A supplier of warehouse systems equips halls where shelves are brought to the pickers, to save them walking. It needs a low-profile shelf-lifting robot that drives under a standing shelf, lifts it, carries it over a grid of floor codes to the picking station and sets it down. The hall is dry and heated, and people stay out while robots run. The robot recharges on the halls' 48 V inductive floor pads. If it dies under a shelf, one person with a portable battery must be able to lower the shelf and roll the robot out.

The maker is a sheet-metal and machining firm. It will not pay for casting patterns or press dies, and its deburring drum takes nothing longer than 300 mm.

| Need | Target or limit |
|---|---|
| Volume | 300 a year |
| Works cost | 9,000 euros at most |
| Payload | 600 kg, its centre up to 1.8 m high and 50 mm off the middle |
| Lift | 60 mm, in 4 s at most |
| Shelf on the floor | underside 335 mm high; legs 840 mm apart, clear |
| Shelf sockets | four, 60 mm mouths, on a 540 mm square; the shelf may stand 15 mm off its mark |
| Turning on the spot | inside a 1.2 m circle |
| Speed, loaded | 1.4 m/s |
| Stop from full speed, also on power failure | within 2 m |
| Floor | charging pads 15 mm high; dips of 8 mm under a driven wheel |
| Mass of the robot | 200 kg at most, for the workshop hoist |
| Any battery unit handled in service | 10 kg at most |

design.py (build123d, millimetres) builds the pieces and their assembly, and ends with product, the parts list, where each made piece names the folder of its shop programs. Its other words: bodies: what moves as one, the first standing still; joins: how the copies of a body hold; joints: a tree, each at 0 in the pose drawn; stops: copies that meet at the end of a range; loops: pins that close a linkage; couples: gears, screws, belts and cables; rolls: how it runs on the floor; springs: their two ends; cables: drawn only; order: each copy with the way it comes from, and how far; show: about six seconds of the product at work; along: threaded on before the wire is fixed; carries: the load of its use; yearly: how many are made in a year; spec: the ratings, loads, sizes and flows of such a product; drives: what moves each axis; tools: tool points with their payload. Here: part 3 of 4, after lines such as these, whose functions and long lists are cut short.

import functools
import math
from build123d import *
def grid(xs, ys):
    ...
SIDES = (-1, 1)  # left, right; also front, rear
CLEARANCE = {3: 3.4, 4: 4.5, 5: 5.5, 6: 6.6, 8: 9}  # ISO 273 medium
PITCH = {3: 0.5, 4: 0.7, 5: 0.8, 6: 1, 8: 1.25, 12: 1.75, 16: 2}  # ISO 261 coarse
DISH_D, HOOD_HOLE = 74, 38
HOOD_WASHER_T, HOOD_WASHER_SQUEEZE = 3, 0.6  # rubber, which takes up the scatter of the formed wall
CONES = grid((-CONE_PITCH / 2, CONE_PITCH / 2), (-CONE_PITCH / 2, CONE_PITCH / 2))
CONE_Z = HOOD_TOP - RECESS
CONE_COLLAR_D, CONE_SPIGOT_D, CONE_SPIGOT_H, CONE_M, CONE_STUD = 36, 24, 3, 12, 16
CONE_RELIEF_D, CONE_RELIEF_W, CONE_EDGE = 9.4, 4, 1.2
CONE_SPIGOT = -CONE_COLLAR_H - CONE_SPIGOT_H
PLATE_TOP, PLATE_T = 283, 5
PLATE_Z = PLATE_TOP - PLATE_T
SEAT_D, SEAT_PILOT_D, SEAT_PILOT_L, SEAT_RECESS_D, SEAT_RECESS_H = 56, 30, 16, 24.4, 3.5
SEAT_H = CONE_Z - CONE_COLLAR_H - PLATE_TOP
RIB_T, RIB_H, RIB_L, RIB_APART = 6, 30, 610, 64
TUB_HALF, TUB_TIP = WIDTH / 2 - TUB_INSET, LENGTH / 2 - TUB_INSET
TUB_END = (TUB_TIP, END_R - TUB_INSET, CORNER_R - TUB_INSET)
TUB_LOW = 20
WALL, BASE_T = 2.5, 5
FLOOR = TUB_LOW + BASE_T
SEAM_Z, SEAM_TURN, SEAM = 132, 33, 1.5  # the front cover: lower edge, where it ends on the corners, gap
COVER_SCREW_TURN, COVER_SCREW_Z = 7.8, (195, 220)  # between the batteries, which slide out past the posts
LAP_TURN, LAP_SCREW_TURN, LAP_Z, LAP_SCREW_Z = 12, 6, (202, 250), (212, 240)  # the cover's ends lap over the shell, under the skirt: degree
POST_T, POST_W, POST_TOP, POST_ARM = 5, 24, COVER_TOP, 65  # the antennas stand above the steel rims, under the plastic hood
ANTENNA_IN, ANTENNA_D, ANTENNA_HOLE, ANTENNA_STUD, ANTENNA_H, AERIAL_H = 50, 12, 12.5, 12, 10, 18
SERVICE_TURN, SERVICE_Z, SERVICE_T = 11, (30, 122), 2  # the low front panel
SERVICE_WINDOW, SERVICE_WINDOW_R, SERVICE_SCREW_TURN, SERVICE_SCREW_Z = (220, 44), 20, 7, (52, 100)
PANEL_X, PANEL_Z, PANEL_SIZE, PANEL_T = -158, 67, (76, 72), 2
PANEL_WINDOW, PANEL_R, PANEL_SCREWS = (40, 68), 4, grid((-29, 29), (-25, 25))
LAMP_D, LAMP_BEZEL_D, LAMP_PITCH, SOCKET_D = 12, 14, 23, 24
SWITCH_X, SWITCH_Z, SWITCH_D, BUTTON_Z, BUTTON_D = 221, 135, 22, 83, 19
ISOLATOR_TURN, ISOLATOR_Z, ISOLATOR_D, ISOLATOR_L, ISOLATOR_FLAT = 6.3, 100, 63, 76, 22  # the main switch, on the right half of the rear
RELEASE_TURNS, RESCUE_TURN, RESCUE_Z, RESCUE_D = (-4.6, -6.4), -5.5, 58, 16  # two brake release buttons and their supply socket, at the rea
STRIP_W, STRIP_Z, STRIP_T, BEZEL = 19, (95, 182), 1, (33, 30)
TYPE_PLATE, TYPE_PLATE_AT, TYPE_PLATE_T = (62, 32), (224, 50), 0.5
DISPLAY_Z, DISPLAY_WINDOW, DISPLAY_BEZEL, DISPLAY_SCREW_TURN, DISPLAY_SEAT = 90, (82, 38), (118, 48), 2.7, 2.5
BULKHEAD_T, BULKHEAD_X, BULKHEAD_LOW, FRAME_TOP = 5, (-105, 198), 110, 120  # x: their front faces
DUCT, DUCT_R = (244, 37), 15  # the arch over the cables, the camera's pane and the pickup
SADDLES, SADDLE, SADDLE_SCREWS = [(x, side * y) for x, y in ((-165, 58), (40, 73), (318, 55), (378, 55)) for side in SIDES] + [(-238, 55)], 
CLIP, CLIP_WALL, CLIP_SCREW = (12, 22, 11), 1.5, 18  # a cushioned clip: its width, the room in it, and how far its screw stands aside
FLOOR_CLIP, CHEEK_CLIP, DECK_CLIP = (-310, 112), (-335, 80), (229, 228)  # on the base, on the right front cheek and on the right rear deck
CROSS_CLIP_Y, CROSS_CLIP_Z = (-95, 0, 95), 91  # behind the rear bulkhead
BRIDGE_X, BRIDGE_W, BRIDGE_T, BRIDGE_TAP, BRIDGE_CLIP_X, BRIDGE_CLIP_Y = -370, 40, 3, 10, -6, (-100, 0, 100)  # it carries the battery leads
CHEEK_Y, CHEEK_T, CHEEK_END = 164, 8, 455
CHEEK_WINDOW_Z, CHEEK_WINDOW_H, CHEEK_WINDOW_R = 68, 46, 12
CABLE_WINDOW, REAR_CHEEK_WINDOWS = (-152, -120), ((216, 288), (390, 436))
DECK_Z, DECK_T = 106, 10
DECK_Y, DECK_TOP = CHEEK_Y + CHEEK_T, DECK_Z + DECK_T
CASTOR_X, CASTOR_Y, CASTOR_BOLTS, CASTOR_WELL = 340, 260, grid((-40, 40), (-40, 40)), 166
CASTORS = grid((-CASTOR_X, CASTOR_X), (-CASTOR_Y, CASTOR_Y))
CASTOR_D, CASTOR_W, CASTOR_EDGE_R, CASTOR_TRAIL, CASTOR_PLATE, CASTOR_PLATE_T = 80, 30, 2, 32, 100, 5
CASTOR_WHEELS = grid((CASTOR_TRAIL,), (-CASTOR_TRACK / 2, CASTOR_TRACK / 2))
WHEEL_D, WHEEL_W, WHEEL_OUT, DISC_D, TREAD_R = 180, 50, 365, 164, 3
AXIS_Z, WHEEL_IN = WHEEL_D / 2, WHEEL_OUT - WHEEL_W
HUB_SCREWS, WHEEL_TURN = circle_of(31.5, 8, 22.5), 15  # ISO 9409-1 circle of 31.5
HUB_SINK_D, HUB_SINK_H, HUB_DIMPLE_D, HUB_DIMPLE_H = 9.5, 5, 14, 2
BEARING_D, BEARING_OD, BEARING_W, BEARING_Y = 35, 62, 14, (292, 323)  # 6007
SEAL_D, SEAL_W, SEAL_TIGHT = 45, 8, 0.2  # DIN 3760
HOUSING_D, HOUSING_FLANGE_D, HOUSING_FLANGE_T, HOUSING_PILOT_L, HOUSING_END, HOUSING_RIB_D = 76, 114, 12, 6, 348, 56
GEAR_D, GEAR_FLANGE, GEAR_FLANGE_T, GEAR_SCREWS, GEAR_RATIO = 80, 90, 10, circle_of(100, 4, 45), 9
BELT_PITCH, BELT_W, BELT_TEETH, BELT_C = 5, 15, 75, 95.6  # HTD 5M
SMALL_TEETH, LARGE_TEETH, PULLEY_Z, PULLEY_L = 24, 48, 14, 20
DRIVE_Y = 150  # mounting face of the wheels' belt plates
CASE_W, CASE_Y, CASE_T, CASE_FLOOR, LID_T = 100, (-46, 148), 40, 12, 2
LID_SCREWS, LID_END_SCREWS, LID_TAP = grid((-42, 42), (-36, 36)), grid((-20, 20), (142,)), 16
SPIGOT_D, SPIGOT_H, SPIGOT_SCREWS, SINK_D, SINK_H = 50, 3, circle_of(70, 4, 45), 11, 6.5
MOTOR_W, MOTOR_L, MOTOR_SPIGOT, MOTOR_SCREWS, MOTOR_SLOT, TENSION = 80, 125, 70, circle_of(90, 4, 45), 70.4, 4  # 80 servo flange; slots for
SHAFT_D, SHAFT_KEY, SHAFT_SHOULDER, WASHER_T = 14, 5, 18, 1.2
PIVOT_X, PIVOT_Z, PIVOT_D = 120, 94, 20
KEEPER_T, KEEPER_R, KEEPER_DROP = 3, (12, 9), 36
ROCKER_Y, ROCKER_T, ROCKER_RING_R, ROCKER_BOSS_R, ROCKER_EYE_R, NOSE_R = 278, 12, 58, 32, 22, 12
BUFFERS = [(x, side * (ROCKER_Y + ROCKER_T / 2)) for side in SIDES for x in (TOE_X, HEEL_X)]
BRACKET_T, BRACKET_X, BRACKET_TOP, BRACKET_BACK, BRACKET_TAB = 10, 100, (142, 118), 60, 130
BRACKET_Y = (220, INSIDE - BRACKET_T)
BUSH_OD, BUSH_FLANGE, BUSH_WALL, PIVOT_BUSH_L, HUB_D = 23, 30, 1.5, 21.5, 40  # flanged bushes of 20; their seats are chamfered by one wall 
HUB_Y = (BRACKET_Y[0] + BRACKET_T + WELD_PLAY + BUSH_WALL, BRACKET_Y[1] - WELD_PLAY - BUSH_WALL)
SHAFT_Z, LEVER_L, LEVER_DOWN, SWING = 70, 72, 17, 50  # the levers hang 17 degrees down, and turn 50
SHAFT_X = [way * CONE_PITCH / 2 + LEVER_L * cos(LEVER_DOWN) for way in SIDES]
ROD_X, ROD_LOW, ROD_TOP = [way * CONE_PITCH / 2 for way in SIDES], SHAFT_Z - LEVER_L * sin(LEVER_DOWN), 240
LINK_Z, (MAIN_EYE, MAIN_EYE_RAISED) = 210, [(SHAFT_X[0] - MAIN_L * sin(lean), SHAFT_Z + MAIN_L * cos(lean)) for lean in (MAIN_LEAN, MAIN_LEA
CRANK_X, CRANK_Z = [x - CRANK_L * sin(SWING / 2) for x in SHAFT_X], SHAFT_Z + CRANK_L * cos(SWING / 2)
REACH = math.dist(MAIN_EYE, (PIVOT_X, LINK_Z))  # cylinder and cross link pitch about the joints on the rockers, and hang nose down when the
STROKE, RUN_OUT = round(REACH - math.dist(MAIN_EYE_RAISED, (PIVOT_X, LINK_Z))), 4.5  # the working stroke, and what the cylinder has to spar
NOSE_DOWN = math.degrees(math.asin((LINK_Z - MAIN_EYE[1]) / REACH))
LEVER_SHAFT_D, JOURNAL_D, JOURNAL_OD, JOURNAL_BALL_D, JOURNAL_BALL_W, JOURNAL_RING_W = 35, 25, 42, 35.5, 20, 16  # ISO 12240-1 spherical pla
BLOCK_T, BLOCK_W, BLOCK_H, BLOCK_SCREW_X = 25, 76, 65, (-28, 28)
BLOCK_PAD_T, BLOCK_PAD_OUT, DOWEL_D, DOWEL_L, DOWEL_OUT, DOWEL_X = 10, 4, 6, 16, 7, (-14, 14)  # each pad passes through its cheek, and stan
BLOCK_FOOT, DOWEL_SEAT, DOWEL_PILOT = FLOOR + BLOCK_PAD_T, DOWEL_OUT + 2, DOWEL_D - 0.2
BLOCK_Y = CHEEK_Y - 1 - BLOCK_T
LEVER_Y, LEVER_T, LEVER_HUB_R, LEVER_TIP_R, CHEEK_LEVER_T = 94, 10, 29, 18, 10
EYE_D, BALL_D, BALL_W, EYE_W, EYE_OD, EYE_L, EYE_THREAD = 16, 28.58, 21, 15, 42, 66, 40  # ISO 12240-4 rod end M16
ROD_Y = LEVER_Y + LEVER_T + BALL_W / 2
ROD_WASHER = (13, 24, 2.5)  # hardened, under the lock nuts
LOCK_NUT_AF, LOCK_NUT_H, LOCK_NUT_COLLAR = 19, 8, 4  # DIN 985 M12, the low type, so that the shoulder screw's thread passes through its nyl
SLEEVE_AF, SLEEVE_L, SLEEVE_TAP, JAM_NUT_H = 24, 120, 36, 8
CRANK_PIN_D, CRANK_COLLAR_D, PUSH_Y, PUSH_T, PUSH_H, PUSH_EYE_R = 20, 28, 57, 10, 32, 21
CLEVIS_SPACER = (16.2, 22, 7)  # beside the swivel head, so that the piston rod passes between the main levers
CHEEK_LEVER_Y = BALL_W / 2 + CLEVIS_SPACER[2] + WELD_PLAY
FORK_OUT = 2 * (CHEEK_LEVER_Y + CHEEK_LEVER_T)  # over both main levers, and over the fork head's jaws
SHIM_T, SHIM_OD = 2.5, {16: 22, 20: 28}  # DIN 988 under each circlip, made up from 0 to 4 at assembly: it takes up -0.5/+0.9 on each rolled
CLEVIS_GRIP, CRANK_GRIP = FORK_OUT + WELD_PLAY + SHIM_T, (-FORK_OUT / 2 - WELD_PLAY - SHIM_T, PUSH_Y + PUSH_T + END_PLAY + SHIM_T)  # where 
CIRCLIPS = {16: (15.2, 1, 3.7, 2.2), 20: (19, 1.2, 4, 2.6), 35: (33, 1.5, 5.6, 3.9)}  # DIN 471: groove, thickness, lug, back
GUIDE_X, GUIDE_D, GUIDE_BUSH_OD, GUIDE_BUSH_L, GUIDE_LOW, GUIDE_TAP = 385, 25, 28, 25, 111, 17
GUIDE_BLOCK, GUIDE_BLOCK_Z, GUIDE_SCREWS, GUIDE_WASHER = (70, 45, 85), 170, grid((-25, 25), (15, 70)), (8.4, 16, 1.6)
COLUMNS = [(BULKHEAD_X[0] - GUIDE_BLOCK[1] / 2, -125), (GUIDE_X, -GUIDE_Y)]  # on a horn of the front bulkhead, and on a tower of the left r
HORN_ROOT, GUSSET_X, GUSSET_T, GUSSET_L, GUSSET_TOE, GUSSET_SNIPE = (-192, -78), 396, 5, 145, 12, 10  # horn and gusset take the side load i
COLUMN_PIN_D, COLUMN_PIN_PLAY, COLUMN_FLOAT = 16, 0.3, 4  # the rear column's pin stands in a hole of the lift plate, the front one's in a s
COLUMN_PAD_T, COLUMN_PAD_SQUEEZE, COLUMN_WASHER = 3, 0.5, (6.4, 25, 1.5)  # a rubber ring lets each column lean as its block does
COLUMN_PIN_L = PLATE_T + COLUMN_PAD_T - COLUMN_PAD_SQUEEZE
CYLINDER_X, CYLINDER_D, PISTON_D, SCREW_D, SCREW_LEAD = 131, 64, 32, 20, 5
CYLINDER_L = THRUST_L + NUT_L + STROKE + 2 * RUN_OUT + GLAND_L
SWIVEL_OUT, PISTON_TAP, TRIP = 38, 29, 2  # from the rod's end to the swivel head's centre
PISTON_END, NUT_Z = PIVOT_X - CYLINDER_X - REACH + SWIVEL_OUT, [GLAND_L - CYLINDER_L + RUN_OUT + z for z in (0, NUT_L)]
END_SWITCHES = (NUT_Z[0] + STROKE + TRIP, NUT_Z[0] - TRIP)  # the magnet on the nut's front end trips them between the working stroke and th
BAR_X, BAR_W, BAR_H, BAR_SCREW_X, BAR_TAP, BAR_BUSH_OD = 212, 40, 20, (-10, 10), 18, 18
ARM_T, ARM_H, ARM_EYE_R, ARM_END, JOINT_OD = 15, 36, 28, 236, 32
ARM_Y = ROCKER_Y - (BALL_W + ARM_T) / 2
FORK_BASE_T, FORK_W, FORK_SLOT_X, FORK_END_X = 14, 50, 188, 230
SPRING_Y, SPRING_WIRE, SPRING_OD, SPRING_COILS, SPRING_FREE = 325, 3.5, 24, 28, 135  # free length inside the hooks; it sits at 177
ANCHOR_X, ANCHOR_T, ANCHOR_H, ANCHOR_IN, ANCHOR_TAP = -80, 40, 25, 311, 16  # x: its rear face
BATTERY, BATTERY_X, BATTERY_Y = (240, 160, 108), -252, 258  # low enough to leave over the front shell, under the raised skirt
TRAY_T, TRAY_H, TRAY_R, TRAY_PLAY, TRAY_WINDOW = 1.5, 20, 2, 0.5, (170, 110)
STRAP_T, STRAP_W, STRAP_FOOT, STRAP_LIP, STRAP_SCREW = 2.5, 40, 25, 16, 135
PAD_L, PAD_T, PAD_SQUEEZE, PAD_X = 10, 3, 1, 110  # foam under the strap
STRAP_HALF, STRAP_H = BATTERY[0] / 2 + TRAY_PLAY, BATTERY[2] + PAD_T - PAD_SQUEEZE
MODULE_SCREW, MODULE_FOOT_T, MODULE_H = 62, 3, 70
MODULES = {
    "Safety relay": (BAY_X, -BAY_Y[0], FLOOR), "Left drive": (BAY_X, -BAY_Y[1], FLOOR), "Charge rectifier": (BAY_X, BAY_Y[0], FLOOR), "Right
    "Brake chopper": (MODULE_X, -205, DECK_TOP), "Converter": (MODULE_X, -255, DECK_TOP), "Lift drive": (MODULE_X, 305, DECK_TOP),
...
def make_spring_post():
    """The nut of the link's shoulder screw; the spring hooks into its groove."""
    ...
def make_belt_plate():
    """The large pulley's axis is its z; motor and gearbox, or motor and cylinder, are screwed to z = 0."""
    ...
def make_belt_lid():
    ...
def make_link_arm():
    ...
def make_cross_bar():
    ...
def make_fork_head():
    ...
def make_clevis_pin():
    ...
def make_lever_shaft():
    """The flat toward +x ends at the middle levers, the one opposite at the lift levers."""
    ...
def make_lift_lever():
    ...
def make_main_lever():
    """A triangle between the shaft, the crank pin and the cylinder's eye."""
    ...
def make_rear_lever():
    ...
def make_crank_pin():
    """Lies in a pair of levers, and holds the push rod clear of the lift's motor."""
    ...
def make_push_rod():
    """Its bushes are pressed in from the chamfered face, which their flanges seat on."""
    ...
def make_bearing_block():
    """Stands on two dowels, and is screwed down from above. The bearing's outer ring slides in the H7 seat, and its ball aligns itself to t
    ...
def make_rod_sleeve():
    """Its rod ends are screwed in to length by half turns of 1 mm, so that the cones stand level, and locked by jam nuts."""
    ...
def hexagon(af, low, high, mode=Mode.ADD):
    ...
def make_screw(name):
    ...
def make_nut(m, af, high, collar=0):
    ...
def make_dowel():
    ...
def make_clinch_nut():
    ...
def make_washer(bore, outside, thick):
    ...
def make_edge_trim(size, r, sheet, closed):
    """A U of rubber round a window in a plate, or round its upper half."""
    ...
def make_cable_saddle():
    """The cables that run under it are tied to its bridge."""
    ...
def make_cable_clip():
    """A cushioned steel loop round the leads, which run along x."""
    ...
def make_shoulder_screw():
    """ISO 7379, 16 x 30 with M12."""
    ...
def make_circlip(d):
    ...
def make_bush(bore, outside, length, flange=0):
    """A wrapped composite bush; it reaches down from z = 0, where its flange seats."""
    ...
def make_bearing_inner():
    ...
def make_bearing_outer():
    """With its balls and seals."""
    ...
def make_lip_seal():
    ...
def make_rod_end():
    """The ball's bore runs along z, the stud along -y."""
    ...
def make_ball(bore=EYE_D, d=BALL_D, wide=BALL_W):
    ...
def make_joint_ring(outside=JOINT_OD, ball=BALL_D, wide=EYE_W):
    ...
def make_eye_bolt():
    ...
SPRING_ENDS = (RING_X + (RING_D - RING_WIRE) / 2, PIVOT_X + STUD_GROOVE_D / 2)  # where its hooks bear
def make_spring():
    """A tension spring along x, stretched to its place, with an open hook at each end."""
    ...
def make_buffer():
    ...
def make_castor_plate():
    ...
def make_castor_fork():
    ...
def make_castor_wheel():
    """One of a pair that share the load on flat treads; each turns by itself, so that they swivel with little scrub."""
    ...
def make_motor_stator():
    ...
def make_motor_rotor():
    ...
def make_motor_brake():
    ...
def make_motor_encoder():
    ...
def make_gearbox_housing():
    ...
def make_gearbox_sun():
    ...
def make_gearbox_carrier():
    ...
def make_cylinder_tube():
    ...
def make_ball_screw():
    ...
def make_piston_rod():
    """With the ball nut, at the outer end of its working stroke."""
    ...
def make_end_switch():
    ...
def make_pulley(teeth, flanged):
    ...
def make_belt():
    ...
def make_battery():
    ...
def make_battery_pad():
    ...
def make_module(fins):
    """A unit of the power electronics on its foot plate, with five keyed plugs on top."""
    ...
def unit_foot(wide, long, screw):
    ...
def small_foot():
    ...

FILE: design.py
def covered_studs(places, z):
    for at in places:
        block(STUD_COVER, STUD_COVER, z, z + STUD_COVER_H, at=at)


def make_contactor():
    """Each pole has a line and a load stud; coil and mirror contact have a plug on its front."""
    with BuildPart() as contactor:
        unit_foot(CONTACTOR[0], GEAR_FOOT_L, GEAR_FOOT_SCREW)
        block(*CONTACTOR[:2], 0, CONTACTOR[2])
        chamfer(contactor.faces().sort_by(Axis.Z)[-1].edges(), 3)
        covered_studs(CONTACTOR_STUDS, CONTACTOR[2])
        block(4, 16, 22, 34, at=(-CONTACTOR[0] / 2 - 2, -25))
    return contactor.part


def make_main_fuse_block():
    with BuildPart() as holder:
        unit_foot(FUSE_BLOCK[0], GEAR_FOOT_L, GEAR_FOOT_SCREW)
        block(*FUSE_BLOCK[:2], 0, FUSE_BLOCK[2])
        covered_studs(grid(FUSE_STUD_X, FUSE_LANES.values()) + grid(MINUS_STUD_X, (MINUS_LANE,)), FUSE_BLOCK[2])
        for y in FUSE_LANES.values():  # fuses
            block(41, 12, FUSE_BLOCK[2], FUSE_BLOCK[2] + STUD_COVER_H - 2, at=(0, y))
    return holder.part


def make_shorting_relay():
    with BuildPart() as relay:
        unit_foot(SHORTING[0], 2 * SHORTING_SCREW + 11, SHORTING_SCREW)
        block(*SHORTING[:2], 0, SHORTING[2])
        chamfer(relay.faces().sort_by(Axis.Z)[-1].edges(), 2)
    return relay.part


def make_fuse_block():
    with BuildPart() as holder:
        small_foot()
        block(34, 32, 0, SMALL_H)
        chamfer(holder.faces().sort_by(Axis.Z)[-1].edges(), 2)
    return holder.part


def make_radio_receiver():
    with BuildPart() as receiver:
        small_foot()
        block(34, 32, 0, SMALL_H)
        fillet(receiver.faces().sort_by(Axis.Z)[-1].edges(), 3)
    return receiver.part


def make_pickup():
    """From below: plastic cover, litz coil, ferrite, and an aluminium back plate with four threads."""
    with BuildPart() as pickup:
        barrel(PICKUP_D, -PICKUP_T, 0)
        chamfer(rims(pickup, (PICKUP_D, -PICKUP_T)), 1.5)
        with Locations(PICKUP_GLAND):
            barrel(PICKUP_GLAND_D, 0, PICKUP_GLAND_H)
        with Locations(*PICKUP_SCREWS):
            barrel(4, -PICKUP_TAP, 0, CUT)
    return pickup.part


def make_camera():
    """Looks down through the base, inside its own ring of lamps."""
    with BuildPart() as camera:
        with BuildSketch():
            RectangleRounded(48, MOUNT_W, 4)
            holes(CLEARANCE[4], CAMERA_SCREWS)
        extrude(amount=MODULE_FOOT_T)
        block(48, 56, 0, 38)
        barrel(CAMERA_D, 0, 18, CUT)
        barrel(16, 8, 18)
        with Locations(facing((0, 28, 26), (0, 1, 0))):
            barrel(14, 0, 12)
    return camera.part


def make_camera_pane():
    with BuildPart() as pane:
        with BuildSketch():
            RectangleRounded(CAMERA_PANE, CAMERA_PANE, 12)
        extrude(amount=CAMERA_PANE_T)
    return pane.part


def make_computer():
    with BuildPart() as computer:
        with BuildSketch():
            RectangleRounded(100, 124, 4)
            holes(CLEARANCE[4], COMPUTER_SCREWS)
        extrude(amount=MODULE_FOOT_T)
        block(100, 96, 0, 60)
        with GridLocations(10, 0, 9, 1):  # cooling fins
            block(6, 96, 52, 60, mode=CUT)
        for y, z in grid(COMPUTER_SOCKET_Y, COMPUTER_SOCKET_Z):  # sockets
            block(8, 14, z - 7, z + 7, at=(COMPUTER_BACK - 4, y))
    return computer.part


def make_standoff():
    with BuildPart() as standoff:
        hexagon(5.5, 0, STANDOFF_H)
        barrel(3, -6, 0)
        barrel(3, STANDOFF_H - 7, STANDOFF_H, CUT)
    return standoff.part


def make_antenna(high):
    with BuildPart() as antenna:
        barrel(30, 0, high)
        fillet(rims(antenna, (30, high)), 8)
        barrel(ANTENNA_D, -ANTENNA_STUD, 0)
    return antenna.part


def make_display():
    """Its gasket follows the tub's rear."""
    with BuildPart() as display:
        with BuildSketch(Plane.XY.offset(-3)):
            RectangleRounded(*DISPLAY_BEZEL, 4)
        extrude(amount=5)
        with Locations(*[on_end(1, 0, 0).inverse() * on_end(1, side * DISPLAY_SCREW_TURN, 0) for side in SIDES]):
            barrel(CLEARANCE[4], -1, 5, CUT)
            barrel(8.5, DISPLAY_SEAT, 5, CUT)
        with Locations(facing((0, 0, -TUB_END[1]), (0, 1, 0))):
            barrel(2 * TUB_END[1], -50, 50, CUT)
        block(DISPLAY_WINDOW[0] - 1, DISPLAY_WINDOW[1] - 1, -16, 0)
        block(DISPLAY_WINDOW[0] - 10, DISPLAY_WINDOW[1] - 10, 1.5, 2, mode=CUT)
    return display.part


def make_lamp():
    with BuildPart() as lamp:
        barrel(LAMP_BEZEL_D, 0, 3.5)
        fillet(rims(lamp, (LAMP_BEZEL_D, 3.5)), 3)
        barrel(LAMP_D, -24, 0)
    return lamp.part


def make_charging_socket():
    with BuildPart() as socket:
        barrel(30, 0, 6)
        barrel(SOCKET_D, -28, 0)
        barrel(19, -8, 6, CUT)
        with Locations((-4, 0), (4, 0)):
            barrel(4, -8, 2)
    return socket.part


def make_switch_body():
    with BuildPart() as body:
        with BuildSketch():
            RectangleRounded(*BEZEL, 4)
        extrude(amount=5)
        chamfer(body.faces().sort_by(Axis.Z)[-1].edges(), 1.5)
        barrel(SWITCH_D, -16, 0)
        barrel(SWITCH_D - 2, -40, 0)
        barrel(26.2, 3, 5, CUT)
        barrel(10.1, -6, 5, CUT)
        barrel(14.2, -9, -6, CUT)
    return body.part


def make_switch_knob():
    with BuildPart() as knob:
        barrel(26, 3.1, 7)
        barrel(10, -7, 4)
        barrel(14, -8.9, -6.1)
        with BuildSketch(Plane.XY.offset(7)):
            SlotOverall(25, 8, rotation=90)
        extrude(amount=4)
    return knob.part


def make_isolator_body():
    """Four poles in a row, with their line terminals below and their load terminals above; the auxiliary contact is the last in the row."""
    with BuildPart() as body:
        barrel(76, 0, 4)
        chamfer(rims(body, (76, 4)), 1.5)
        barrel(ISOLATOR_D, -12, 0)
        with BuildSketch():
            Circle(ISOLATOR_D / 2 - 1)
            Rectangle(ISOLATOR_D, 2 * ISOLATOR_FLAT, mode=Mode.INTERSECT)
        extrude(amount=-ISOLATOR_L)
        barrel(10.1, -6, 4, CUT)
        barrel(14.2, -9, -6, CUT)
    return body.part


def make_isolator_knob():
    """A padlock goes through its grip."""
    with BuildPart() as knob:
        barrel(58, 4.1, 5.5)
        barrel(10, -7, 5)
        barrel(14, -8.9, -6.1)
        with BuildSketch(Plane.XY.offset(5.5)):
            SlotOverall(56, 12, rotation=90)
        extrude(amount=6.5)
        with Locations(facing((0, 12, 8.5), AFT)):
            barrel(4, -7, 7, CUT)
    return knob.part


def make_rescue_socket():
    with BuildPart() as socket:
        barrel(20, 0, 4)
        chamfer(rims(socket, (20, 4)), 0.8)
        barrel(RESCUE_D, -20, 0)
        barrel(11, -8, 4, CUT)
        with Locations((-2.5, 0), (2.5, 0)):
            barrel(1.5, -8, 0)
    return socket.part

def make_reset_button():
    with BuildPart() as button:
        barrel(22, 0, 2)
        barrel(15, 0, 5)
        chamfer(rims(button, (22, 2), (15, 5)), 0.8)
        barrel(BUTTON_D, -16, 0)
        barrel(BUTTON_D - 2, -30, 0)
    return button.part


def make_release_button():
    """Its plunger lies inside a guard collar, where only a finger reaches it."""
    with BuildPart() as button:
        barrel(25, 0, 6)
        chamfer(rims(button, (25, 6)), 0.8)
        barrel(17, 1, 6, CUT)
        barrel(15, 0, 3)
        barrel(BUTTON_D, -16, 0)
        barrel(BUTTON_D - 2, -30, 0)
    return button.part


# ---------------------------------------------------------------- places; lists run left before right, front before rear


def across(side, y, thick, x=0, z=0):
    """A plate drawn in side view, whose inner face lies so far from the centreline."""
    return Pos(x, side * (y + thick / 2) + thick / 2, z) * Rot(90, 0, 0)


def on(places, points, z, way=UP):
    """The same points of each place, at one height."""
    return [place * facing((x, y, z), way) for place in places for x, y in points]


def placed(piece, places):
    return [place * piece for place in places]


HERE, CENTRE, FLIP = [Pos()], [(0, 0)], Rot(180, 0, 0)
DECKS = [Pos(0, 0, DECK_TOP) * FLIP, Pos(0, 0, DECK_Z)]
POSTS = [on_end(-1, side * COVER_SCREW_TURN, DECK_TOP, WALL + 0.1) for side in SIDES] + [on_end(1, 0, DISPLAY_Z + DISPLAY_WINDOW[1] / 2, WALL + 0.1)]
PANELS = [outward(side, PANEL_X, TUB_HALF, PANEL_Z) for side in SIDES]
LAMPS = grid((0,), (LAMP_PITCH, 0, -LAMP_PITCH))
SWITCH, BUTTON = (outward(-1, SWITCH_X, TUB_HALF, z) for z in (SWITCH_Z, BUTTON_Z))
ISOLATOR, RESCUE, RELEASES = on_end(1, ISOLATOR_TURN, ISOLATOR_Z), on_end(1, RESCUE_TURN, RESCUE_Z), [on_end(1, turn, DISPLAY_Z) for turn in RELEASE_TURNS]
DISPLAY, DISPLAY_SCREWS = on_end(1, 0, DISPLAY_Z), [on_end(1, side * DISPLAY_SCREW_TURN, DISPLAY_Z) for side in SIDES]
SERVICE_SCREWS = [on_end(-1, side * SERVICE_SCREW_TURN, z) for side in SIDES for z in SERVICE_SCREW_Z]
LAP_SCREWS = [on_corner(side, SEAM_TURN - LAP_SCREW_TURN, z) for side in SIDES for z in LAP_SCREW_Z]
LAPS = [on_corner(side, SEAM_TURN, sum(LAP_Z) / 2, TUB_END[2]) * facing((0, 0, 0), (0, -side, 0), (-side, 0, 0)) for side in SIDES]
WALL_SCREWS = on(PANELS, PANEL_SCREWS, 0) + SERVICE_SCREWS + on(LAP_SCREWS, CENTRE, -0.04) + DISPLAY_SCREWS
ANTENNAS = [post * facing((0, POST_TOP - DECK_TOP, -ANTENNA_IN), (0, 1, 0)) for post in POSTS]
PICKUP, CAMERA = Pos(*PICKUP_AT, PICKUP_LOW + PICKUP_T), Pos(CAMERA_X, 0, CAMERA_Z)
SWIVELS = on(HERE, CASTORS, DECK_Z)
BAYS = [Pos(BATTERY_X, side * BATTERY_Y, DECK_TOP) for side in SIDES]
STRAPS = [bay * Pos(0, 0, TRAY_T) * Rot(0, 0, turn) for bay in BAYS for turn in (180, 0)]
UNITS = {name: Pos(at) * Rot(0, 0, 180 * (at[2] == FLOOR)) for name, at in MODULES.items()}  # each with its supply plug toward the rear bulkhead
BRIDGE = Pos(BRIDGE_X, 0, FRAME_TOP)
CLIPS = [
    Pos(*FLOOR_CLIP, FLOOR) * Rot(0, 0, 90), Pos(*DECK_CLIP, DECK_TOP) * Rot(0, 0, 90), facing((CHEEK_CLIP[0], CHEEK_Y, CHEEK_CLIP[1]), (0, -1, 0), AFT),
    *[facing((BULKHEAD_X[1] + BULKHEAD_T, y, CROSS_CLIP_Z), AFT, DOWN) for y in CROSS_CLIP_Y], *[BRIDGE * Pos(BRIDGE_CLIP_X, y, BRIDGE_T) * Rot(0, 0, -90) for y in BRIDGE_CLIP_Y],
]
AXLES = [outward(side, 0, 0, AXIS_Z) for side in SIDES]
WHEELS = [axle * Rot(0, 0, WHEEL_TURN) for axle in AXLES]
PIVOTS = [outward(side, PIVOT_X, 0, PIVOT_Z) for side in SIDES]
LINK_EYES = [outward(side, PIVOT_X, ROCKER_Y - BALL_W / 2, LINK_Z) for side in SIDES]
PITCHED = Pos(PIVOT_X, 0, LINK_Z) * Rot(0, -NOSE_DOWN, 0) * Pos(-PIVOT_X, 0, -LINK_Z)
GEARBOXES, CYLINDER = [inward(side, 0, DRIVE_Y, AXIS_Z) for side in SIDES], PITCHED * facing((CYLINDER_X, 0, LINK_Z), AFT, DOWN)
DRIVES = [*GEARBOXES, CYLINDER]
MOTORS = [drive * Pos(0, BELT_C) * Rot(0, 0, turn) for drive, turn in zip(DRIVES, (180, 0, 180))]  # plugs toward the electronics
CLEVISES = [PITCHED * Pos(BAR_X, 0, LINK_Z + FORK_OUT / 2), outward(-1, MAIN_EYE[0], FORK_OUT / 2, MAIN_EYE[1])]
CRANKS = [outward(-1, x, 0, CRANK_Z) for x in CRANK_X]
BLOCKS = [inward(side, x, BLOCK_Y + BLOCK_T, SHAFT_Z) for x in SHAFT_X for side in SIDES]
ROD_PLACES = [(x, side) for x in ROD_X for side in SIDES]
ROD_EYES = [facing((x, side * ROD_Y, z), (0, side, 0), up) for z, up in ((ROD_LOW, DOWN), (ROD_TOP, UP)) for x, side in ROD_PLACES]
SWIVEL_HEAD = PITCHED * facing((PIVOT_X - REACH, 0, LINK_Z), (0, 1, 0), FORE)
JOURNALS = on(BLOCKS, CENTRE, BLOCK_T - JOURNAL_RING_W / 2)
SLEEVES = [Pos(x, side * ROD_Y, (ROD_LOW + ROD_TOP) / 2) for x, side in ROD_PLACES]
GUIDES = [Pos(*at, GUIDE_BLOCK_Z) * Rot(0, 0, turn) for at, turn in zip(COLUMNS, (90, 0))]
GUIDE_SEATS = [guide * facing((x, GUIDE_BLOCK[1] / 2, z), (0, 1, 0)) for guide in GUIDES for x, z in GUIDE_SCREWS]

if __name__ == "__main__":
    assembly = Compound(children=[
        Pos(0, 0, TUB_LOW) * make_base_plate(),  # Base plate-1
        facing((BULKHEAD_X[0], 0, 0), AFT) * make_guide_bulkhead(),  # Guide bulkhead-1
        facing((BULKHEAD_X[1], 0, 0), AFT) * make_bulkhead(),  # Bulkhead-1
        *placed(make_front_cheek(), [across(side, CHEEK_Y, CHEEK_T) for side in SIDES]),  # Front cheek
        across(-1, CHEEK_Y, CHEEK_T) * make_guide_cheek(),  # Guide cheek-1
        across(1, CHEEK_Y, CHEEK_T) * make_rear_cheek(),  # Rear cheek-1
        facing((GUSSET_X + GUSSET_T, -DECK_Y, DECK_TOP), FORE) * make_guide_gusset(),  # Guide gusset-1
        *placed(make_rocker_bracket(), [across(side, y, BRACKET_T) for side in SIDES for y in BRACKET_Y]),  # Rocker bracket
        *placed(make_block_pad(), [Pos(x, y, FLOOR) * Rot(0, 0, 180 * (y < 0)) for x, y in BLOCK_PADS]),  # Block pad
        *placed(make_front_deck(), DECKS),  # Front deck
        DECKS[0] * make_rear_deck(),  # Rear deck-1
        DECKS[1] * make_switchgear_deck(),  # Switchgear deck-1
        Pos() * make_front_shell(),  # Front shell-1
        Pos() * make_rear_shell(),  # Rear shell-1
        *placed(make_clinch_nut(), on(WALL_SCREWS, CENTRE, -WALL, DOWN)),  # Clinch nut
        *placed(make_spring_block(), [facing((ANCHOR_X, side * SPRING_Y, LINK_Z), AFT, (0, 0, side)) for side in SIDES]),  # Spring block
        *placed(make_cover_post(), POSTS),  # Cover post
        Pos() * make_front_cover(),  # Front cover-1
        *placed(make_screw("Cover screw"), [on_end(-1, side * COVER_SCREW_TURN, z) for side in SIDES for z in COVER_SCREW_Z]),  # Cover screw
        *placed(make_cover_lap(), LAPS),  # Cover lap
        *placed(make_screw("Lap screw"), on(LAP_SCREWS, CENTRE, WALL)),  # Lap screw
        Pos() * make_service_panel(),  # Service panel-1
        *placed(make_screw("Service screw"), on(SERVICE_SCREWS, CENTRE, SERVICE_T)),  # Service screw
        PANELS[0] * make_lamp_panel(),  # Lamp panel-1
        PANELS[1] * make_socket_panel(),  # Socket panel-1
        *placed(make_screw("Panel screw"), on(PANELS, PANEL_SCREWS, PANEL_T)),  # Panel screw
        PANELS[0] * Pos(*LAMPS[0], PANEL_T) * make_lamp(),  # Red lamp-1
        PANELS[0] * Pos(*LAMPS[1], PANEL_T) * make_lamp(),  # Yellow lamp-1
        PANELS[0] * Pos(*LAMPS[2], PANEL_T) * make_lamp(),  # Green lamp-1
        *placed(make_nut(LAMP_D, 17, 4), on(PANELS[:1], LAMPS, 0, DOWN)),  # Lamp nut
        PANELS[1] * Pos(0, 0, PANEL_T) * make_charging_socket(),  # Charging socket-1
        PANELS[1] * FLIP * make_nut(SOCKET_D, 30, 5),  # Socket nut-1
        SWITCH * make_switch_plate(),  # Switch plate-1
        SWITCH * Pos(0, 0, STRIP_T) * make_switch_body(),  # Stop switch-1
        SWITCH * Pos(0, 0, STRIP_T) * make_switch_knob(),  # Stop knob-1
        SWITCH * Pos(0, 0, -WALL) * FLIP * make_nut(SWITCH_D, 27, 4),  # Switch nut-1
        BUTTON * make_reset_button(),  # Reset button-1
        *placed(make_release_button(), RELEASES),  # Release button
        *placed(make_nut(BUTTON_D, 22, 3), on([BUTTON], CENTRE, -WALL, DOWN) + on(RELEASES, CENTRE, -WALL - 0.05, DOWN)),  # Button nut
        RESCUE * make_rescue_socket(),  # Rescue socket-1
        RESCUE * Pos(0, 0, -WALL - 0.05) * FLIP * make_nut(RESCUE_D, 19, 3),  # Rescue nut-1
        ISOLATOR * make_isolator_body(),  # Main switch-1
        ISOLATOR * make_isolator_knob(),  # Main switch knob-1
        ISOLATOR * Pos(0, 0, -WALL - 0.75) * FLIP * Rot(0, 0, 90) * make_nut(ISOLATOR_D, 70, 6),  # Main switch nut-1
        outward(-1, TYPE_PLATE_AT[0], TUB_HALF, TYPE_PLATE_AT[1]) * make_type_plate(),  # Type plate-1
        DISPLAY * make_display(),  # Display-1
        *placed(make_screw("Display screw"), on(DISPLAY_SCREWS, CENTRE, DISPLAY_SEAT)),  # Display screw
        *placed(make_castor_plate(), SWIVELS),  # Castor plate
        *placed(make_castor_fork(), SWIVELS),  # Castor fork
        *placed(make_castor_wheel(), on(SWIVELS, CASTOR_WHEELS, CASTOR_D / 2 - DECK_Z, (0, 1, 0))),  # Castor wheel
        *placed(make_screw("Castor screw"), on(SWIVELS, CASTOR_BOLTS, -CASTOR_PLATE_T, DOWN)),  # Castor screw
        *placed(make_buffer(), on(HERE, BUFFERS, FLOOR)),  # Buffer
        PICKUP * FLIP * make_pickup_shield(),  # Pickup shield-1
        PICKUP * make_pickup(),  # Pickup-1
        *placed(make_screw("Pickup screw"), on([PICKUP], PICKUP_SCREWS, SHIELD_T)),  # Pickup screw
        *placed(make_screw("Shield screw"), on([PICKUP], SHIELD_SCREWS, -PICKUP_T, DOWN)),  # Shield screw
        *placed(make_edge_trim((DUCT[0], 2 * DUCT[1]), DUCT_R, BULKHEAD_T, False), [facing((x, 0, FLOOR), AFT) for x in BULKHEAD_X]),  # Duct trim
        *placed(make_edge_trim((CABLE_WINDOW[1] - CABLE_WINDOW[0], CHEEK_WINDOW_H), CHEEK_WINDOW_R, CHEEK_T, True), [outward(side, sum(CABLE_WINDOW) / 2, CHEEK_Y, CHEEK_WINDOW_Z) for side in SIDES]),  # Window trim
        *placed(make_cable_saddle(), on(HERE, SADDLES, FLOOR)),  # Cable saddle
        *placed(make_screw("Saddle screw"), on(on(HERE, SADDLES, FLOOR), SADDLE_SCREWS, MODULE_FOOT_T)),  # Saddle screw
        BRIDGE * make_lead_bridge(),  # Lead bridge-1
        *placed(make_screw("Bridge screw"), on([BRIDGE], grid((0,), [side * (CHEEK_Y + CHEEK_T / 2) for side in SIDES]), BRIDGE_T)),  # Bridge screw
        *placed(make_cable_clip(), CLIPS),  # Cable clip
        *placed(make_screw("Clip screw"), on(CLIPS, [(0, CLIP_SCREW)], CLIP_WALL)),  # Clip screw
        Pos(CAMERA_X, 0, FLOOR) * make_camera_pane(),  # Camera pane-1
        CAMERA * make_camera_mount(),  # Camera mount-1
        *placed(make_screw("Mount screw"), [facing((BULKHEAD_X[0] + BULKHEAD_T + MOUNT_T, y, z), AFT) for y, z in MOUNT_SCREWS]),  # Mount screw
        CAMERA * make_camera(),  # Camera-1
        *placed(make_screw("Camera screw"), on([CAMERA], CAMERA_SCREWS, MODULE_FOOT_T)),  # Camera screw
        Pos(*COMPUTER_AT, FLOOR) * make_computer(),  # Computer-1
        *placed(make_screw("Computer screw"), on([Pos(COMPUTER_AT)], COMPUTER_SCREWS, FLOOR + MODULE_FOOT_T)),  # Computer screw
        *placed(make_standoff(), on([Pos(BOARD_AT)], BOARD_HOLES, FLOOR)),  # Standoff
        Pos(*BOARD_AT, BOARD_Z) * make_control_board(),  # Control board-1
        *placed(make_screw("Board screw"), on([Pos(BOARD_AT)], BOARD_HOLES, BOARD_Z + BOARD_T)),  # Board screw
        *placed(make_antenna(ANTENNA_H), ANTENNAS[:2]),  # Antenna
        ANTENNAS[2] * make_antenna(AERIAL_H),  # Stop aerial-1
        *placed(make_nut(ANTENNA_D, 17, 4), on(ANTENNAS, CENTRE, -POST_T, DOWN)),  # Antenna nut
        *placed(make_battery_tray(), BAYS),  # Battery tray
        *placed(make_battery(), on(BAYS, CENTRE, TRAY_T)),  # Battery
        *placed(make_battery_strap(), STRAPS),  # Battery strap
        *placed(make_battery_pad(), on(STRAPS, [(PAD_X, 0)], STRAP_H)),  # Battery pad
        *placed(make_screw("Strap screw"), on(STRAPS, [(STRAP_SCREW, 0)], STRAP_T)),  # Strap screw
        *placed(make_module(8), [UNITS[f"{name} drive"] for name in ("Left", "Right", "Lift")]),  # Servo drive
        UNITS["Converter"] * make_module(6),  # Converter-1
        UNITS["Safety relay"] * make_module(0),  # Safety relay-1
        UNITS["Charge rectifier"] * make_module(10),  # Charge rectifier-1
        Pos(*CONTROL_FUSE_AT, DECK_TOP) * make_fuse_block(),  # Control fuse block-1
        Pos(*RECEIVER_AT, FLOOR) * make_radio_receiver(),  # Radio receiver-1
        UNITS["Brake chopper"] * make_module(12),  # Brake chopper-1
        Pos(*CONTACTOR_AT, DECK_TOP) * make_contactor(),  # Contactor-1
        Pos(*SHORTING_AT, DECK_TOP) * make_shorting_relay(),  # Shorting relay-1
        Pos(*FUSE_AT, DECK_TOP) * make_main_fuse_block(),  # Main fuse block-1
        *placed(make_screw("Module screw"), on(HERE, LEFT_SCREWS + RIGHT_SCREWS, DECK_TOP + MODULE_FOOT_T)),  # Module screw
        *placed(make_screw("Floor screw"), on(HERE, BAY_SCREWS, FLOOR + MODULE_FOOT_T)),  # Floor screw
        *placed(make_angle_lever(), [across(side, ROCKER_Y, ROCKER_T, 0, AXIS_Z) for side in SIDES]),  # Angle lever
        *placed(make_pivot_hub(), PIVOTS),  # Pivot hub
        *placed(make_bush(PIVOT_D, BUSH_OD, PIVOT_BUSH_L, BUSH_FLANGE), [pivot * facing((0, 0, y), way) for pivot in PIVOTS for y, way in zip(HUB_Y, (DOWN, UP))]),  # Pivot bush
        *placed(make_pivot_axle(), PIVOTS),  # Pivot axle
        *placed(make_axle_keeper(), on(PIVOTS, CENTRE, TUB_HALF)),  # Axle keeper
        *placed(make_screw("Axle screw"), on(PIVOTS, CENTRE, TUB_HALF + KEEPER_T)),  # Axle screw
        *placed(make_screw("Keeper screw"), on(PIVOTS, [(0, -KEEPER_DROP)], TUB_HALF + KEEPER_T)),  # Keeper screw
        *placed(make_axle_housing(), AXLES),  # Axle housing
        *placed(make_bearing_outer(), [axle * Pos(0, 0, y) for axle in AXLES for y in BEARING_Y]),  # Bearing outer ring
        *placed(make_bearing_inner(), [axle * Pos(0, 0, y) for axle in AXLES for y in BEARING_Y]),  # Bearing inner ring
        *placed(make_bearing_spacer(), WHEELS),  # Bearing spacer
        *placed(make_lip_seal(), on(AXLES, CENTRE, HOUSING_END - SEAL_W)),  # Lip seal
        *placed(make_wheel_axle(), WHEELS),  # Wheel axle
        *placed(make_circlip(BEARING_D), on(WHEELS, CENTRE, BEARING_Y[0] - CIRCLIPS[BEARING_D][1])),  # Axle circlip
        *placed(make_wheel_disc(), WHEELS),  # Wheel disc
        *placed(make_wheel_tread(), WHEELS),  # Wheel tread
        *placed(make_screw("Wheel screw"), on(WHEELS, HUB_SCREWS, WHEEL_OUT - HUB_SINK_H)),  # Wheel screw
        *placed(make_gearbox_housing(), GEARBOXES),  # Gearbox housing
        *placed(make_gearbox_sun(), GEARBOXES),  # Gearbox sun
        *placed(make_gearbox_carrier(), [gearbox * Rot(0, 0, -WHEEL_TURN) for gearbox in GEARBOXES]),  # Gearbox carrier
        *placed(make_screw("Gearbox screw"), on(AXLES, GEAR_SCREWS, ROCKER_Y - GEAR_FLANGE_T, DOWN)),  # Gearbox screw
        *placed(make_belt_plate(), DRIVES),  # Belt plate
        *placed(make_screw("Spigot screw"), on(DRIVES, SPIGOT_SCREWS, CASE_FLOOR - SINK_H)),  # Spigot screw
        *placed(make_motor_stator(), MOTORS[:2]),  # Motor stator
        *placed(make_motor_rotor(), MOTORS[:2]),  # Motor rotor
        *placed(make_motor_brake(), MOTORS[:2]),  # Motor brake
        *placed(make_motor_encoder(), MOTORS[:2]),  # Motor encoder
        MOTORS[2] * make_motor_stator(),  # Lift motor stator-1
        MOTORS[2] * make_motor_rotor(),  # Lift motor rotor-1
        MOTORS[2] * make_motor_brake(),  # Lift motor brake-1
        MOTORS[2] * make_motor_encoder(),  # Lift motor encoder-1
        *placed(make_screw("Motor screw"), on(MOTORS, MOTOR_SCREWS, CASE_FLOOR)),  # Motor screw
        *placed(make_pulley(SMALL_TEETH, True), on(MOTORS, CENTRE, PULLEY_Z)),  # Small pulley
        *placed(make_pulley(LARGE_TEETH, False), on(DRIVES, CENTRE, PULLEY_Z)),  # Large pulley
        *placed(make_washer(5.3, 20, WASHER_T), on(MOTORS + DRIVES, CENTRE, PULLEY_Z + PULLEY_L)),  # Pulley washer
        *placed(make_screw("Pulley screw"), on(MOTORS + DRIVES, CENTRE, PULLEY_Z + PULLEY_L + WASHER_T)),  # Pulley screw
        *placed(make_belt(), on(DRIVES, CENTRE, PULLEY_Z + PULLEY_L / 2)),  # Belt
        *placed(make_belt_lid(), on(DRIVES, CENTRE, CASE_T)),  # Belt lid
        *placed(make_screw("Lid screw"), on(GEARBOXES, LID_SCREWS + LID_END_SCREWS, CASE_T + LID_T) + on([CYLINDER], LID_END_SCREWS, CASE_T + LID_T)),  # Lid screw
        CYLINDER * make_cylinder_tube(),  # Cylinder tube-1
        CYLINDER * make_ball_screw(),  # Ball screw-1
        CYLINDER * make_piston_rod(),  # Piston rod-1
        *placed(make_end_switch(), [CYLINDER * Pos(0, 0, z) for z in END_SWITCHES]),  # End switch
        CYLINDER * Pos(0, 0, CASE_T + LID_T) * make_fork_head(),  # Fork head-1
        *placed(make_screw("Fork screw"), on([CYLINDER], LID_SCREWS, CASE_T + LID_T + FORK_BASE_T)),  # Fork screw
        PITCHED * Pos(BAR_X, 0, LINK_Z) * make_cross_bar(),  # Cross bar-1
        PITCHED * Pos(BAR_X, 0, LINK_Z + BAR_H / 2) * make_bush(EYE_D, BAR_BUSH_OD, BAR_H),  # Bar bush-1
        *placed(make_link_arm(), [PITCHED * across(side, ARM_Y, ARM_T, PIVOT_X, LINK_Z) for side in SIDES]),  # Link arm
        *placed(make_screw("Arm screw"), [PITCHED * outward(side, BAR_X + x, ARM_Y + ARM_T, LINK_Z) for side in SIDES for x in BAR_SCREW_X]),  # Arm screw
        *placed(make_joint_ring(), LINK_EYES),  # Joint ring
        *placed(make_ball(), LINK_EYES),  # Joint ball
        *placed(make_spring_post(), on(LINK_EYES, CENTRE, BALL_W / 2 + ROCKER_T)),  # Spring post
        *placed(make_eye_bolt(), [facing((ANCHOR_X, side * SPRING_Y, LINK_Z), AFT) for side in SIDES]),  # Eye bolt
        *placed(make_spring(), [Pos(SPRING_ENDS[0], side * SPRING_Y, LINK_Z) for side in SIDES]),  # Spring
        *placed(make_clevis_pin(), CLEVISES),  # Clevis pin
        *placed(make_washer(*CLEVIS_SPACER), [SWIVEL_HEAD * facing((0, 0, side * BALL_W / 2), (0, 0, side)) for side in SIDES]),  # Clevis spacer
        *placed(make_washer(EYE_D, SHIM_OD[EYE_D], SHIM_T), on(CLEVISES, CENTRE, -CLEVIS_GRIP)),  # Clevis shim
        *placed(make_circlip(EYE_D), on(CLEVISES, CENTRE, -CLEVIS_GRIP - CIRCLIPS[EYE_D][1])),  # Clevis circlip
        *placed(make_lever_shaft(), [outward(-1, x, 0, SHAFT_Z) * Rot(0, 0, 90 + SWING / 2) for x in SHAFT_X]),  # Lever shaft
        *placed(make_lift_lever(), [across(side, LEVER_Y, LEVER_T, x, SHAFT_Z) * Rot(0, 0, 180 + LEVER_DOWN) for x in SHAFT_X for side in SIDES]),  # Lift lever
        *placed(make_main_lever(), [across(side, CHEEK_LEVER_Y, CHEEK_LEVER_T, SHAFT_X[0], SHAFT_Z) * Rot(0, 0, 90 + SWING / 2) for side in SIDES]),  # Main lever
        *placed(make_rear_lever(), [across(side, CHEEK_LEVER_Y, CHEEK_LEVER_T, SHAFT_X[1], SHAFT_Z) * Rot(0, 0, 90 + SWING / 2) for side in SIDES]),  # Rear lever
        *placed(make_crank_pin(), CRANKS),  # Crank pin
        *placed(make_washer(CRANK_PIN_D, SHIM_OD[CRANK_PIN_D], SHIM_T), [crank * Pos(0, 0, y) for crank in CRANKS for y in (CRANK_GRIP[0], CRANK_GRIP[1] - SHIM_T)]),  # Crank shim
        *placed(make_circlip(CRANK_PIN_D), [crank * Pos(0, 0, y) for crank in CRANKS for y in (CRANK_GRIP[0] - CIRCLIPS[CRANK_PIN_D][1], CRANK_GRIP[1])]),  # Crank circlip
        inward(-1, CRANK_X[1], PUSH_Y + PUSH_T, CRANK_Z) * make_push_rod(),  # Push rod-1
        *placed(make_bush(CRANK_PIN_D, BUSH_OD, PUSH_T + BUSH_WALL, BUSH_FLANGE), on(CRANKS, CENTRE, PUSH_Y, DOWN)),  # Push rod bush
        *placed(make_bearing_block(), BLOCKS),  # Bearing block

        *placed(make_joint_ring(JOURNAL_OD, JOURNAL_BALL_D, JOURNAL_RING_W), JOURNALS),  # Journal ring
        *placed(make_ball(JOURNAL_D, JOURNAL_BALL_D, JOURNAL_BALL_W), JOURNALS),  # Journal ball
        *placed(make_dowel(), on(HERE, BLOCK_DOWELS, BLOCK_FOOT + DOWEL_OUT - DOWEL_L)),  # Block dowel
        *placed(make_washer(*GUIDE_WASHER), on(HERE, BLOCK_SCREWS, BLOCK_FOOT + BLOCK_H)),  # Block washer
        *placed(make_screw("Block screw"), on(HERE, BLOCK_SCREWS, BLOCK_FOOT + BLOCK_H + GUIDE_WASHER[2])),  # Block screw
        *placed(make_rod_sleeve(), SLEEVES),  # Rod sleeve
        *placed(make_rod_end(), [*ROD_EYES, SWIVEL_HEAD]),  # Rod end
        *placed(make_ball(), [*ROD_EYES, SWIVEL_HEAD]),  # Rod end ball
        *placed(make_nut(16, SLEEVE_AF, JAM_NUT_H), on(SLEEVES, CENTRE, -SLEEVE_L / 2, DOWN) + on(SLEEVES, CENTRE, SLEEVE_L / 2) + on([CYLINDER], CENTRE, PISTON_END, DOWN)),  # Jam nut
        *placed(make_shoulder_screw(), on(ROD_EYES, CENTRE, BALL_W / 2) + on(LINK_EYES, CENTRE, -BALL_W / 2, DOWN)),  # Shoulder screw
        *placed(make_washer(*ROD_WASHER), on(ROD_EYES, CENTRE, -BALL_W / 2 - LEVER_T, DOWN)),  # Rod washer
        *placed(make_nut(12, LOCK_NUT_AF, LOCK_NUT_H, LOCK_NUT_COLLAR), on(ROD_EYES, CENTRE, -BALL_W / 2 - LEVER_T - ROD_WASHER[2], DOWN)),  # Lock nut
        *placed(make_guide_block(), GUIDES),  # Guide block
        *placed(make_bush(GUIDE_D, GUIDE_BUSH_OD, GUIDE_BUSH_L), [guide * end for guide in GUIDES for end in (FLIP, Pos(0, 0, GUIDE_BLOCK[2]))]),  # Guide bush
        *placed(make_washer(*GUIDE_WASHER), GUIDE_SEATS),  # Guide washer
        *placed(make_screw("Horn screw"), on(GUIDE_SEATS[:4], CENTRE, GUIDE_WASHER[2])),  # Horn screw
        *placed(make_nut(8, 13, 6.8, 2.4), on(GUIDE_SEATS[:4], CENTRE, -GUIDE_BLOCK[1] - BULKHEAD_T, DOWN)),  # Horn nut
        *placed(make_screw("Guide screw"), on(GUIDE_SEATS[4:], CENTRE, GUIDE_WASHER[2])),  # Guide screw
        Pos(0, 0, PLATE_Z) * make_lift_plate(),  # Lift plate-1
        *placed(make_plate_rib(), [facing((x + (way * RIB_APART - RIB_T) / 2, 0, PLATE_Z), AFT) for x in ROD_X for way in SIDES]),  # Plate rib
        *placed(make_cone_seat(), on(HERE, CONES, PLATE_TOP)),  # Cone seat
        *placed(make_suspension(), [across(side, LEVER_Y, LEVER_T, x, ROD_TOP) for x, side in ROD_PLACES]),  # Suspension
        *placed(make_guide_column(), on(GUIDES, CENTRE, PLATE_TOP - GUIDE_BLOCK_Z)),  # Guide column
        *placed(make_washer(COLUMN_PIN_D, GUIDE_D, COLUMN_PAD_T), on(GUIDES, CENTRE, PLATE_TOP - COLUMN_PIN_L - GUIDE_BLOCK_Z)),  # Column ring
        *placed(make_washer(*COLUMN_WASHER), on(GUIDES, CENTRE, PLATE_TOP - GUIDE_BLOCK_Z)),  # Column washer
        *placed(make_screw("Column screw"), on(GUIDES, CENTRE, PLATE_TOP + COLUMN_WASHER[2] - GUIDE_BLOCK_Z)),  # Column screw
        *placed(make_washer(HOOD_HOLE, SEAT_D, HOOD_WASHER_T), on(HERE, CONES, PLATE_TOP + SEAT_H)),  # Hood washer
        Pos() * make_hood(),  # Hood-1
        *placed(make_cone(), on(HERE, CONES, CONE_Z)),  # Cone
    ])


# ---------------------------------------------------------------- product


def made(material, finish, *names, **more):
    return {name: {"folder": name.lower().replace(" ", "_"), "material": material, "finish": finish, **more} for name in names}


def bought(what, material, finish, grams, *threads, **more):
    return {"bought": what, "material": material, "finish": finish, "grams": grams, **({"threads": list(threads)} if threads else {}), **more}


def thread(male, d, start, end, at=(0, 0), pitch=None):
    return {"male": male, "d": d, "pitch": pitch or PITCH[d], "from": [*at, start], "to": [*at, end]}


def lot(name, count=1, k=0):
    """The k-th set of so many copies."""
    return [f"{name}-{k * count + n + 1}" for n in range(count)]


def each(k, *names):
    return [f"{name}-{k + 1}" for name in names]


def put(copies, way=UP, travel=300, **more):
    return {"put": list(copies), "from": list(way), "travel": travel, **more}


def group(name, *steps):
    return {"group": name, "steps": list(steps)}


def way_of(place, sign=1):
    return [round(sign * v, 6) for v in Plane(place).z_dir]


def hinge(name, base, at, axis=(0, 1, 0), **more):
    return {"name": name, "type": "hinge", "on": base, "moves": name, "at": list(at), "axis": list(axis), **more}


S355, S235, C45, ALUMINIUM = "structural steel S355", "mild steel S235", "steel C45", "aluminium 6061-T6"
BLACK, ZINC, PLASTIC = "#141414 paint", "zinc steel", "black plastic"
# The wheels' brakes give 244 N a wheel at the floor, 0.63 m/s2 when loaded: all four castors stay down under a shelf whose centre is 2 m high, and
# when empty. A full shelf asks 3.4 kN of the cylinder when lowered and 2 kN when raised; the lift's brake holds 2.7 times the larger, 1.2 N m.
WHEEL_BRAKE, LIFT_BRAKE = 1.1, 3.2
MOTOR, LIFT_MOTOR = (f"servo motor 80 flange, 48 V 500 W, 1.6 N m, 3000 rpm, with 24 V {brake} N m spring brake and absolute encoder" for brake in (WHEEL_BRAKE, LIFT_BRAKE))
GEARBOX = "planetary gearbox 80, 9:1, 130 N m, keyed shafts"
ACTUATOR = f"electric cylinder with ball screw 20 x 5, 10 kN, stroke {STROKE + 2 * RUN_OUT:g}, body {CYLINDER_L:g} long, non-rotating rod, thrust bearings and wiper"
CASTOR = "heavy-duty twin-wheel swivel castor, top plate 100 x 100, two polyurethane wheels 80 x 30, trail 32, 300 kg"
ROD_END = "lined rod end ISO 12240-4, bore 16, M16 stud"
JOINT = "spherical plain bearing GE 16 PW, 16 x 32 x 21"
JOURNAL = "spherical plain bearing GE 25 UK, PTFE lined, 25 x 42 x 20"
BEARING = "sealed ball bearing 6007-2RS C3, 35 x 62 x 14"
STOP = "stop switch 22 mm, 2 positions, maintained, 2 NC, 24 V"
MAIN_SWITCH = "rotary switch-disconnector, four poles, 80 V DC 63 A, with early-break auxiliary contact, 2 positions, lockable, gasketed, M63"
SHAFT_TAP = thread(False, 5, PULLEY_Z + PULLEY_L - 0.5, PULLEY_Z + PULLEY_L - 13.5)

PIECES = {
    **made("ABS", "#8a1a17 paint", "Hood"),
    **made(C45, "blackened steel", "Cone", threads=[thread(True, CONE_M, CONE_SPIGOT - CONE_RELIEF_W, CONE_SPIGOT - CONE_STUD)]),
    **made(S355, BLACK, "Cone seat", threads=[thread(False, CONE_M, SEAT_H - SEAT_RECESS_H, -SEAT_PILOT_L)]),
    **made(S355, BLACK, "Base plate", "Front shell", "Rear shell", "Bulkhead", "Front cheek", "Rear cheek", "Front deck", "Rear deck", "Rocker bracket", "Block pad", "Spring block", "Lift plate", "Plate rib", "Axle keeper"),
    **made(S355, BLACK, "Guide bulkhead", "Guide cheek", "Guide gusset", "Switchgear deck", "Suspension"),
    **made(S235, BLACK, "Front cover", "Cover lap", "Cover post", "Service panel", "Lamp panel", "Socket panel"),
    **made(S355, ZINC, "Angle lever", "Pivot hub", "Lever shaft", "Lift lever", "Main lever", "Rear lever", "Push rod", "Link arm", "Cross bar"),
    **made(C45, ZINC, "Axle housing", "Spring post", "Rod sleeve"),
    **made(C45, "blackened steel", "Wheel axle", "Bearing spacer"),
    **made("aluminium 1050-H14", "aluminium", "Pickup shield"),
    **made("alloy steel 42CrMo4", "blackened steel", "Clevis pin", "Crank pin"),
    **made("hardened shaft steel", "blackened steel", "Pivot axle"),
    **made("hardened shaft steel", "chrome", "Guide column"),
    **made(ALUMINIUM, "aluminium", "Belt plate", "Bearing block", "Guide block", "Fork head"),
    **made(ALUMINIUM, "#4d4b48 paint", "Wheel disc"),
    **made("aluminium 5052-H32", "aluminium", "Belt lid", "Type plate"),
    **made("galvanised steel DX51D", ZINC, "Battery tray", "Battery strap", "Camera mount", "Lead bridge"),
    **made("stainless steel 304", "stainless steel", "Switch plate"),
    **made("TPU", "#4a2725 plastic", "Wheel tread"),
    **made("FR4", "green", "Control board"),
    **{name: {"bought": f"{standard} M{m}x{length}", "finish": "blackened steel" if name in ("Keeper screw", "Cover screw", "Lap screw", "Service screw") else ZINC} for name, (standard, m, length) in SCREWS.items()},
    "Lock nut": bought("low nylon-insert lock nut DIN 985 M12, class 10", "steel", ZINC, 16, thread(False, 12, 0, LOCK_NUT_H)),
    "Horn nut": {"bought": "ISO7040 M8"},
    "Jam nut": {"bought": "ISO4035 M16"},
    "Clinch nut": {"bought": "CLINCH M4"},
    "Guide washer": {"bought": "ISO7089 M8"},
    "Block washer": {"bought": "ISO7089 M8"},
    "Block dowel": {"bought": f"ISO2338 {DOWEL_D}x{DOWEL_L}"},
    "Rod washer": bought("hardened washer 13 x 24 x 2.5, 300 HV", "steel", ZINC, 6.3),
    "Column washer": bought("large washer M6, 6.4 x 25 x 1.5", "steel", ZINC, 5.4),
    "Column ring": bought("flat rubber washer 16 x 25 x 3, nbr", "rubber NBR", "black rubber", 1.1),
    "Hood washer": bought("flat rubber washer 38 x 56 x 3, nbr", "rubber NBR", "black rubber", 5),
    "Battery pad": bought("self-adhesive foam pad 10 x 40 x 3, epdm", "foam", "black rubber", 0.2),
    "Duct trim": bought("clip-on rubber edge trim for 5 mm plate, 305 long", "rubber EPDM", "black rubber", 13, flexible=True),
    "Window trim": bought("clip-on rubber edge trim for 8 mm plate, 135 long", "rubber EPDM", "black rubber", 6, flexible=True),
    "Cable saddle": bought("nylon cable saddle 50 x 10, two M4 holes", "PA6", PLASTIC, 4),
    "Cable clip": bought("rubber-lined cable clip 22 x 11, 12 wide, M4 hole", "steel", "black rubber", 6),
    "Clevis spacer": bought("spacer ring 16.2 x 22 x 7", "steel", ZINC, 9.6),
    **{name: bought(f"shim rings DIN 988 {d} x {SHIM_OD[d]}, a pack of {SHIM_T} made up at assembly", "steel", "steel", grams) for name, d, grams in (("Clevis shim", 16, 3.5), ("Crank shim", 20, 5.9))},
    "Shoulder screw": bought("shoulder screw ISO 7379 16 x 30, M12", "steel", "blackened steel", 98, thread(True, 12, -30, -48)),
    "Pulley washer": bought("large washer M5, 5.3 x 20 x 1.2", "steel", ZINC, 3),
    **{name: bought(f"shaft circlip DIN 471 {d} x {CIRCLIPS[d][1]}", "spring steel", "blackened steel", grams, flexible=True) for name, d, grams in (("Clevis circlip", 16, 0.8), ("Crank circlip", 20, 1.3), ("Axle circlip", 35, 4))},
    "Pivot bush": bought("flanged composite bush 20 x 23 x 21.5, flange 30", "steel", "bronze", 20),
    "Push rod bush": bought("flanged composite bush 20 x 23 x 11.5, flange 30", "steel", "bronze", 12),
    "Journal ring": bought(JOURNAL, "bearing steel", "steel", 60),
    "Journal ball": bought(JOURNAL, "bearing steel", "chrome", 60),
    "Guide bush": bought("plain bush, steel-backed PTFE, 25/28 x 25", "steel", "bronze", 24),
    "Bar bush": bought("plain bush, steel-backed PTFE, 16/18 x 20", "steel", "bronze", 8),
    "Bearing inner ring": bought(BEARING, "bearing steel", "steel", 55),
    "Bearing outer ring": bought(BEARING, "bearing steel", "steel", 105),
    "Lip seal": bought("rotary shaft seal 45 x 62 x 8, type A, nbr", "rubber NBR", "black rubber", 16),
    "Rod end": bought(ROD_END, "steel", ZINC, 132, thread(True, 16, 0, 0) | {"from": [0, EYE_THREAD - EYE_L, 0], "to": [0, -EYE_L, 0]}),
    "Rod end ball": bought(ROD_END, "bearing steel", "chrome", 53),
    "Joint ring": bought(JOINT, "steel", "steel", 28),
    "Joint ball": bought(JOINT, "bearing steel", "chrome", 53),
    "Eye bolt": bought("eye bolt DIN 580 M8", "steel", ZINC, 55, thread(True, 8, 0, -13)),
    "Spring": bought(f"tension spring with hooks, wire {SPRING_WIRE}, {SPRING_OD} outside, {SPRING_COILS} coils, free length {SPRING_FREE}", "spring steel", ZINC, 145),
    "Buffer": bought("rubber buffer 20 x 15, its M6 stud shortened to 5", "rubber", "black rubber", 12, thread(True, 6, 0, -BASE_T)),
    "Castor plate": bought(CASTOR, "steel", ZINC, 490),
    "Castor fork": bought(CASTOR, "steel", ZINC, 560),
    "Castor wheel": bought(CASTOR, "polyurethane", "#6b3a26 plastic", 290),
    **{f"{name} {part}": piece for name, what in (("Motor", MOTOR), ("Lift motor", LIFT_MOTOR)) for part, piece in (
        ("stator", bought(what, "aluminium", "black paint", 1450, *[thread(False, 6, 0, -10, at) for at in MOTOR_SCREWS])),
        ("rotor", bought(what, "steel", "steel", 650, SHAFT_TAP)),
        ("brake", bought(what, "steel", "black paint", 450)),
        ("encoder", bought(what, "aluminium", PLASTIC, 150)),
    )},
    "Gearbox housing": bought(GEARBOX, "aluminium", "aluminium", 1450, *[thread(False, 6, 0, -13, at) for at in SPIGOT_SCREWS]),
    "Gearbox sun": bought(GEARBOX, "steel", "steel", 250, SHAFT_TAP),
    "Gearbox carrier": bought(GEARBOX, "steel", "steel", 800),
    "Cylinder tube": bought(ACTUATOR, "aluminium", "aluminium", 1500, *[thread(False, 6, 0, -12, at) for at in SPIGOT_SCREWS]),
    "Ball screw": bought(ACTUATOR, "steel", "steel", 800, SHAFT_TAP),
    "Piston rod": bought(ACTUATOR, "steel", "chrome", 1300, thread(False, 16, PISTON_END, PISTON_END + PISTON_TAP)),
    "End switch": bought("magnetic cylinder switch 24 V, with band clamp", "PA6", PLASTIC, 20),
    "Small pulley": bought("timing pulley HTD 5M, 24 teeth, 15 wide, flanged, bore 14 with keyway", "steel", "blackened steel", 135),
    "Large pulley": bought("timing pulley HTD 5M, 48 teeth, 15 wide, bore 14 with keyway", "aluminium", "aluminium", 215),
    "Belt": bought("timing belt HTD 5M, 15 wide, endless, 375 long, 75 teeth", "rubber", "black rubber", 19, flexible=True),
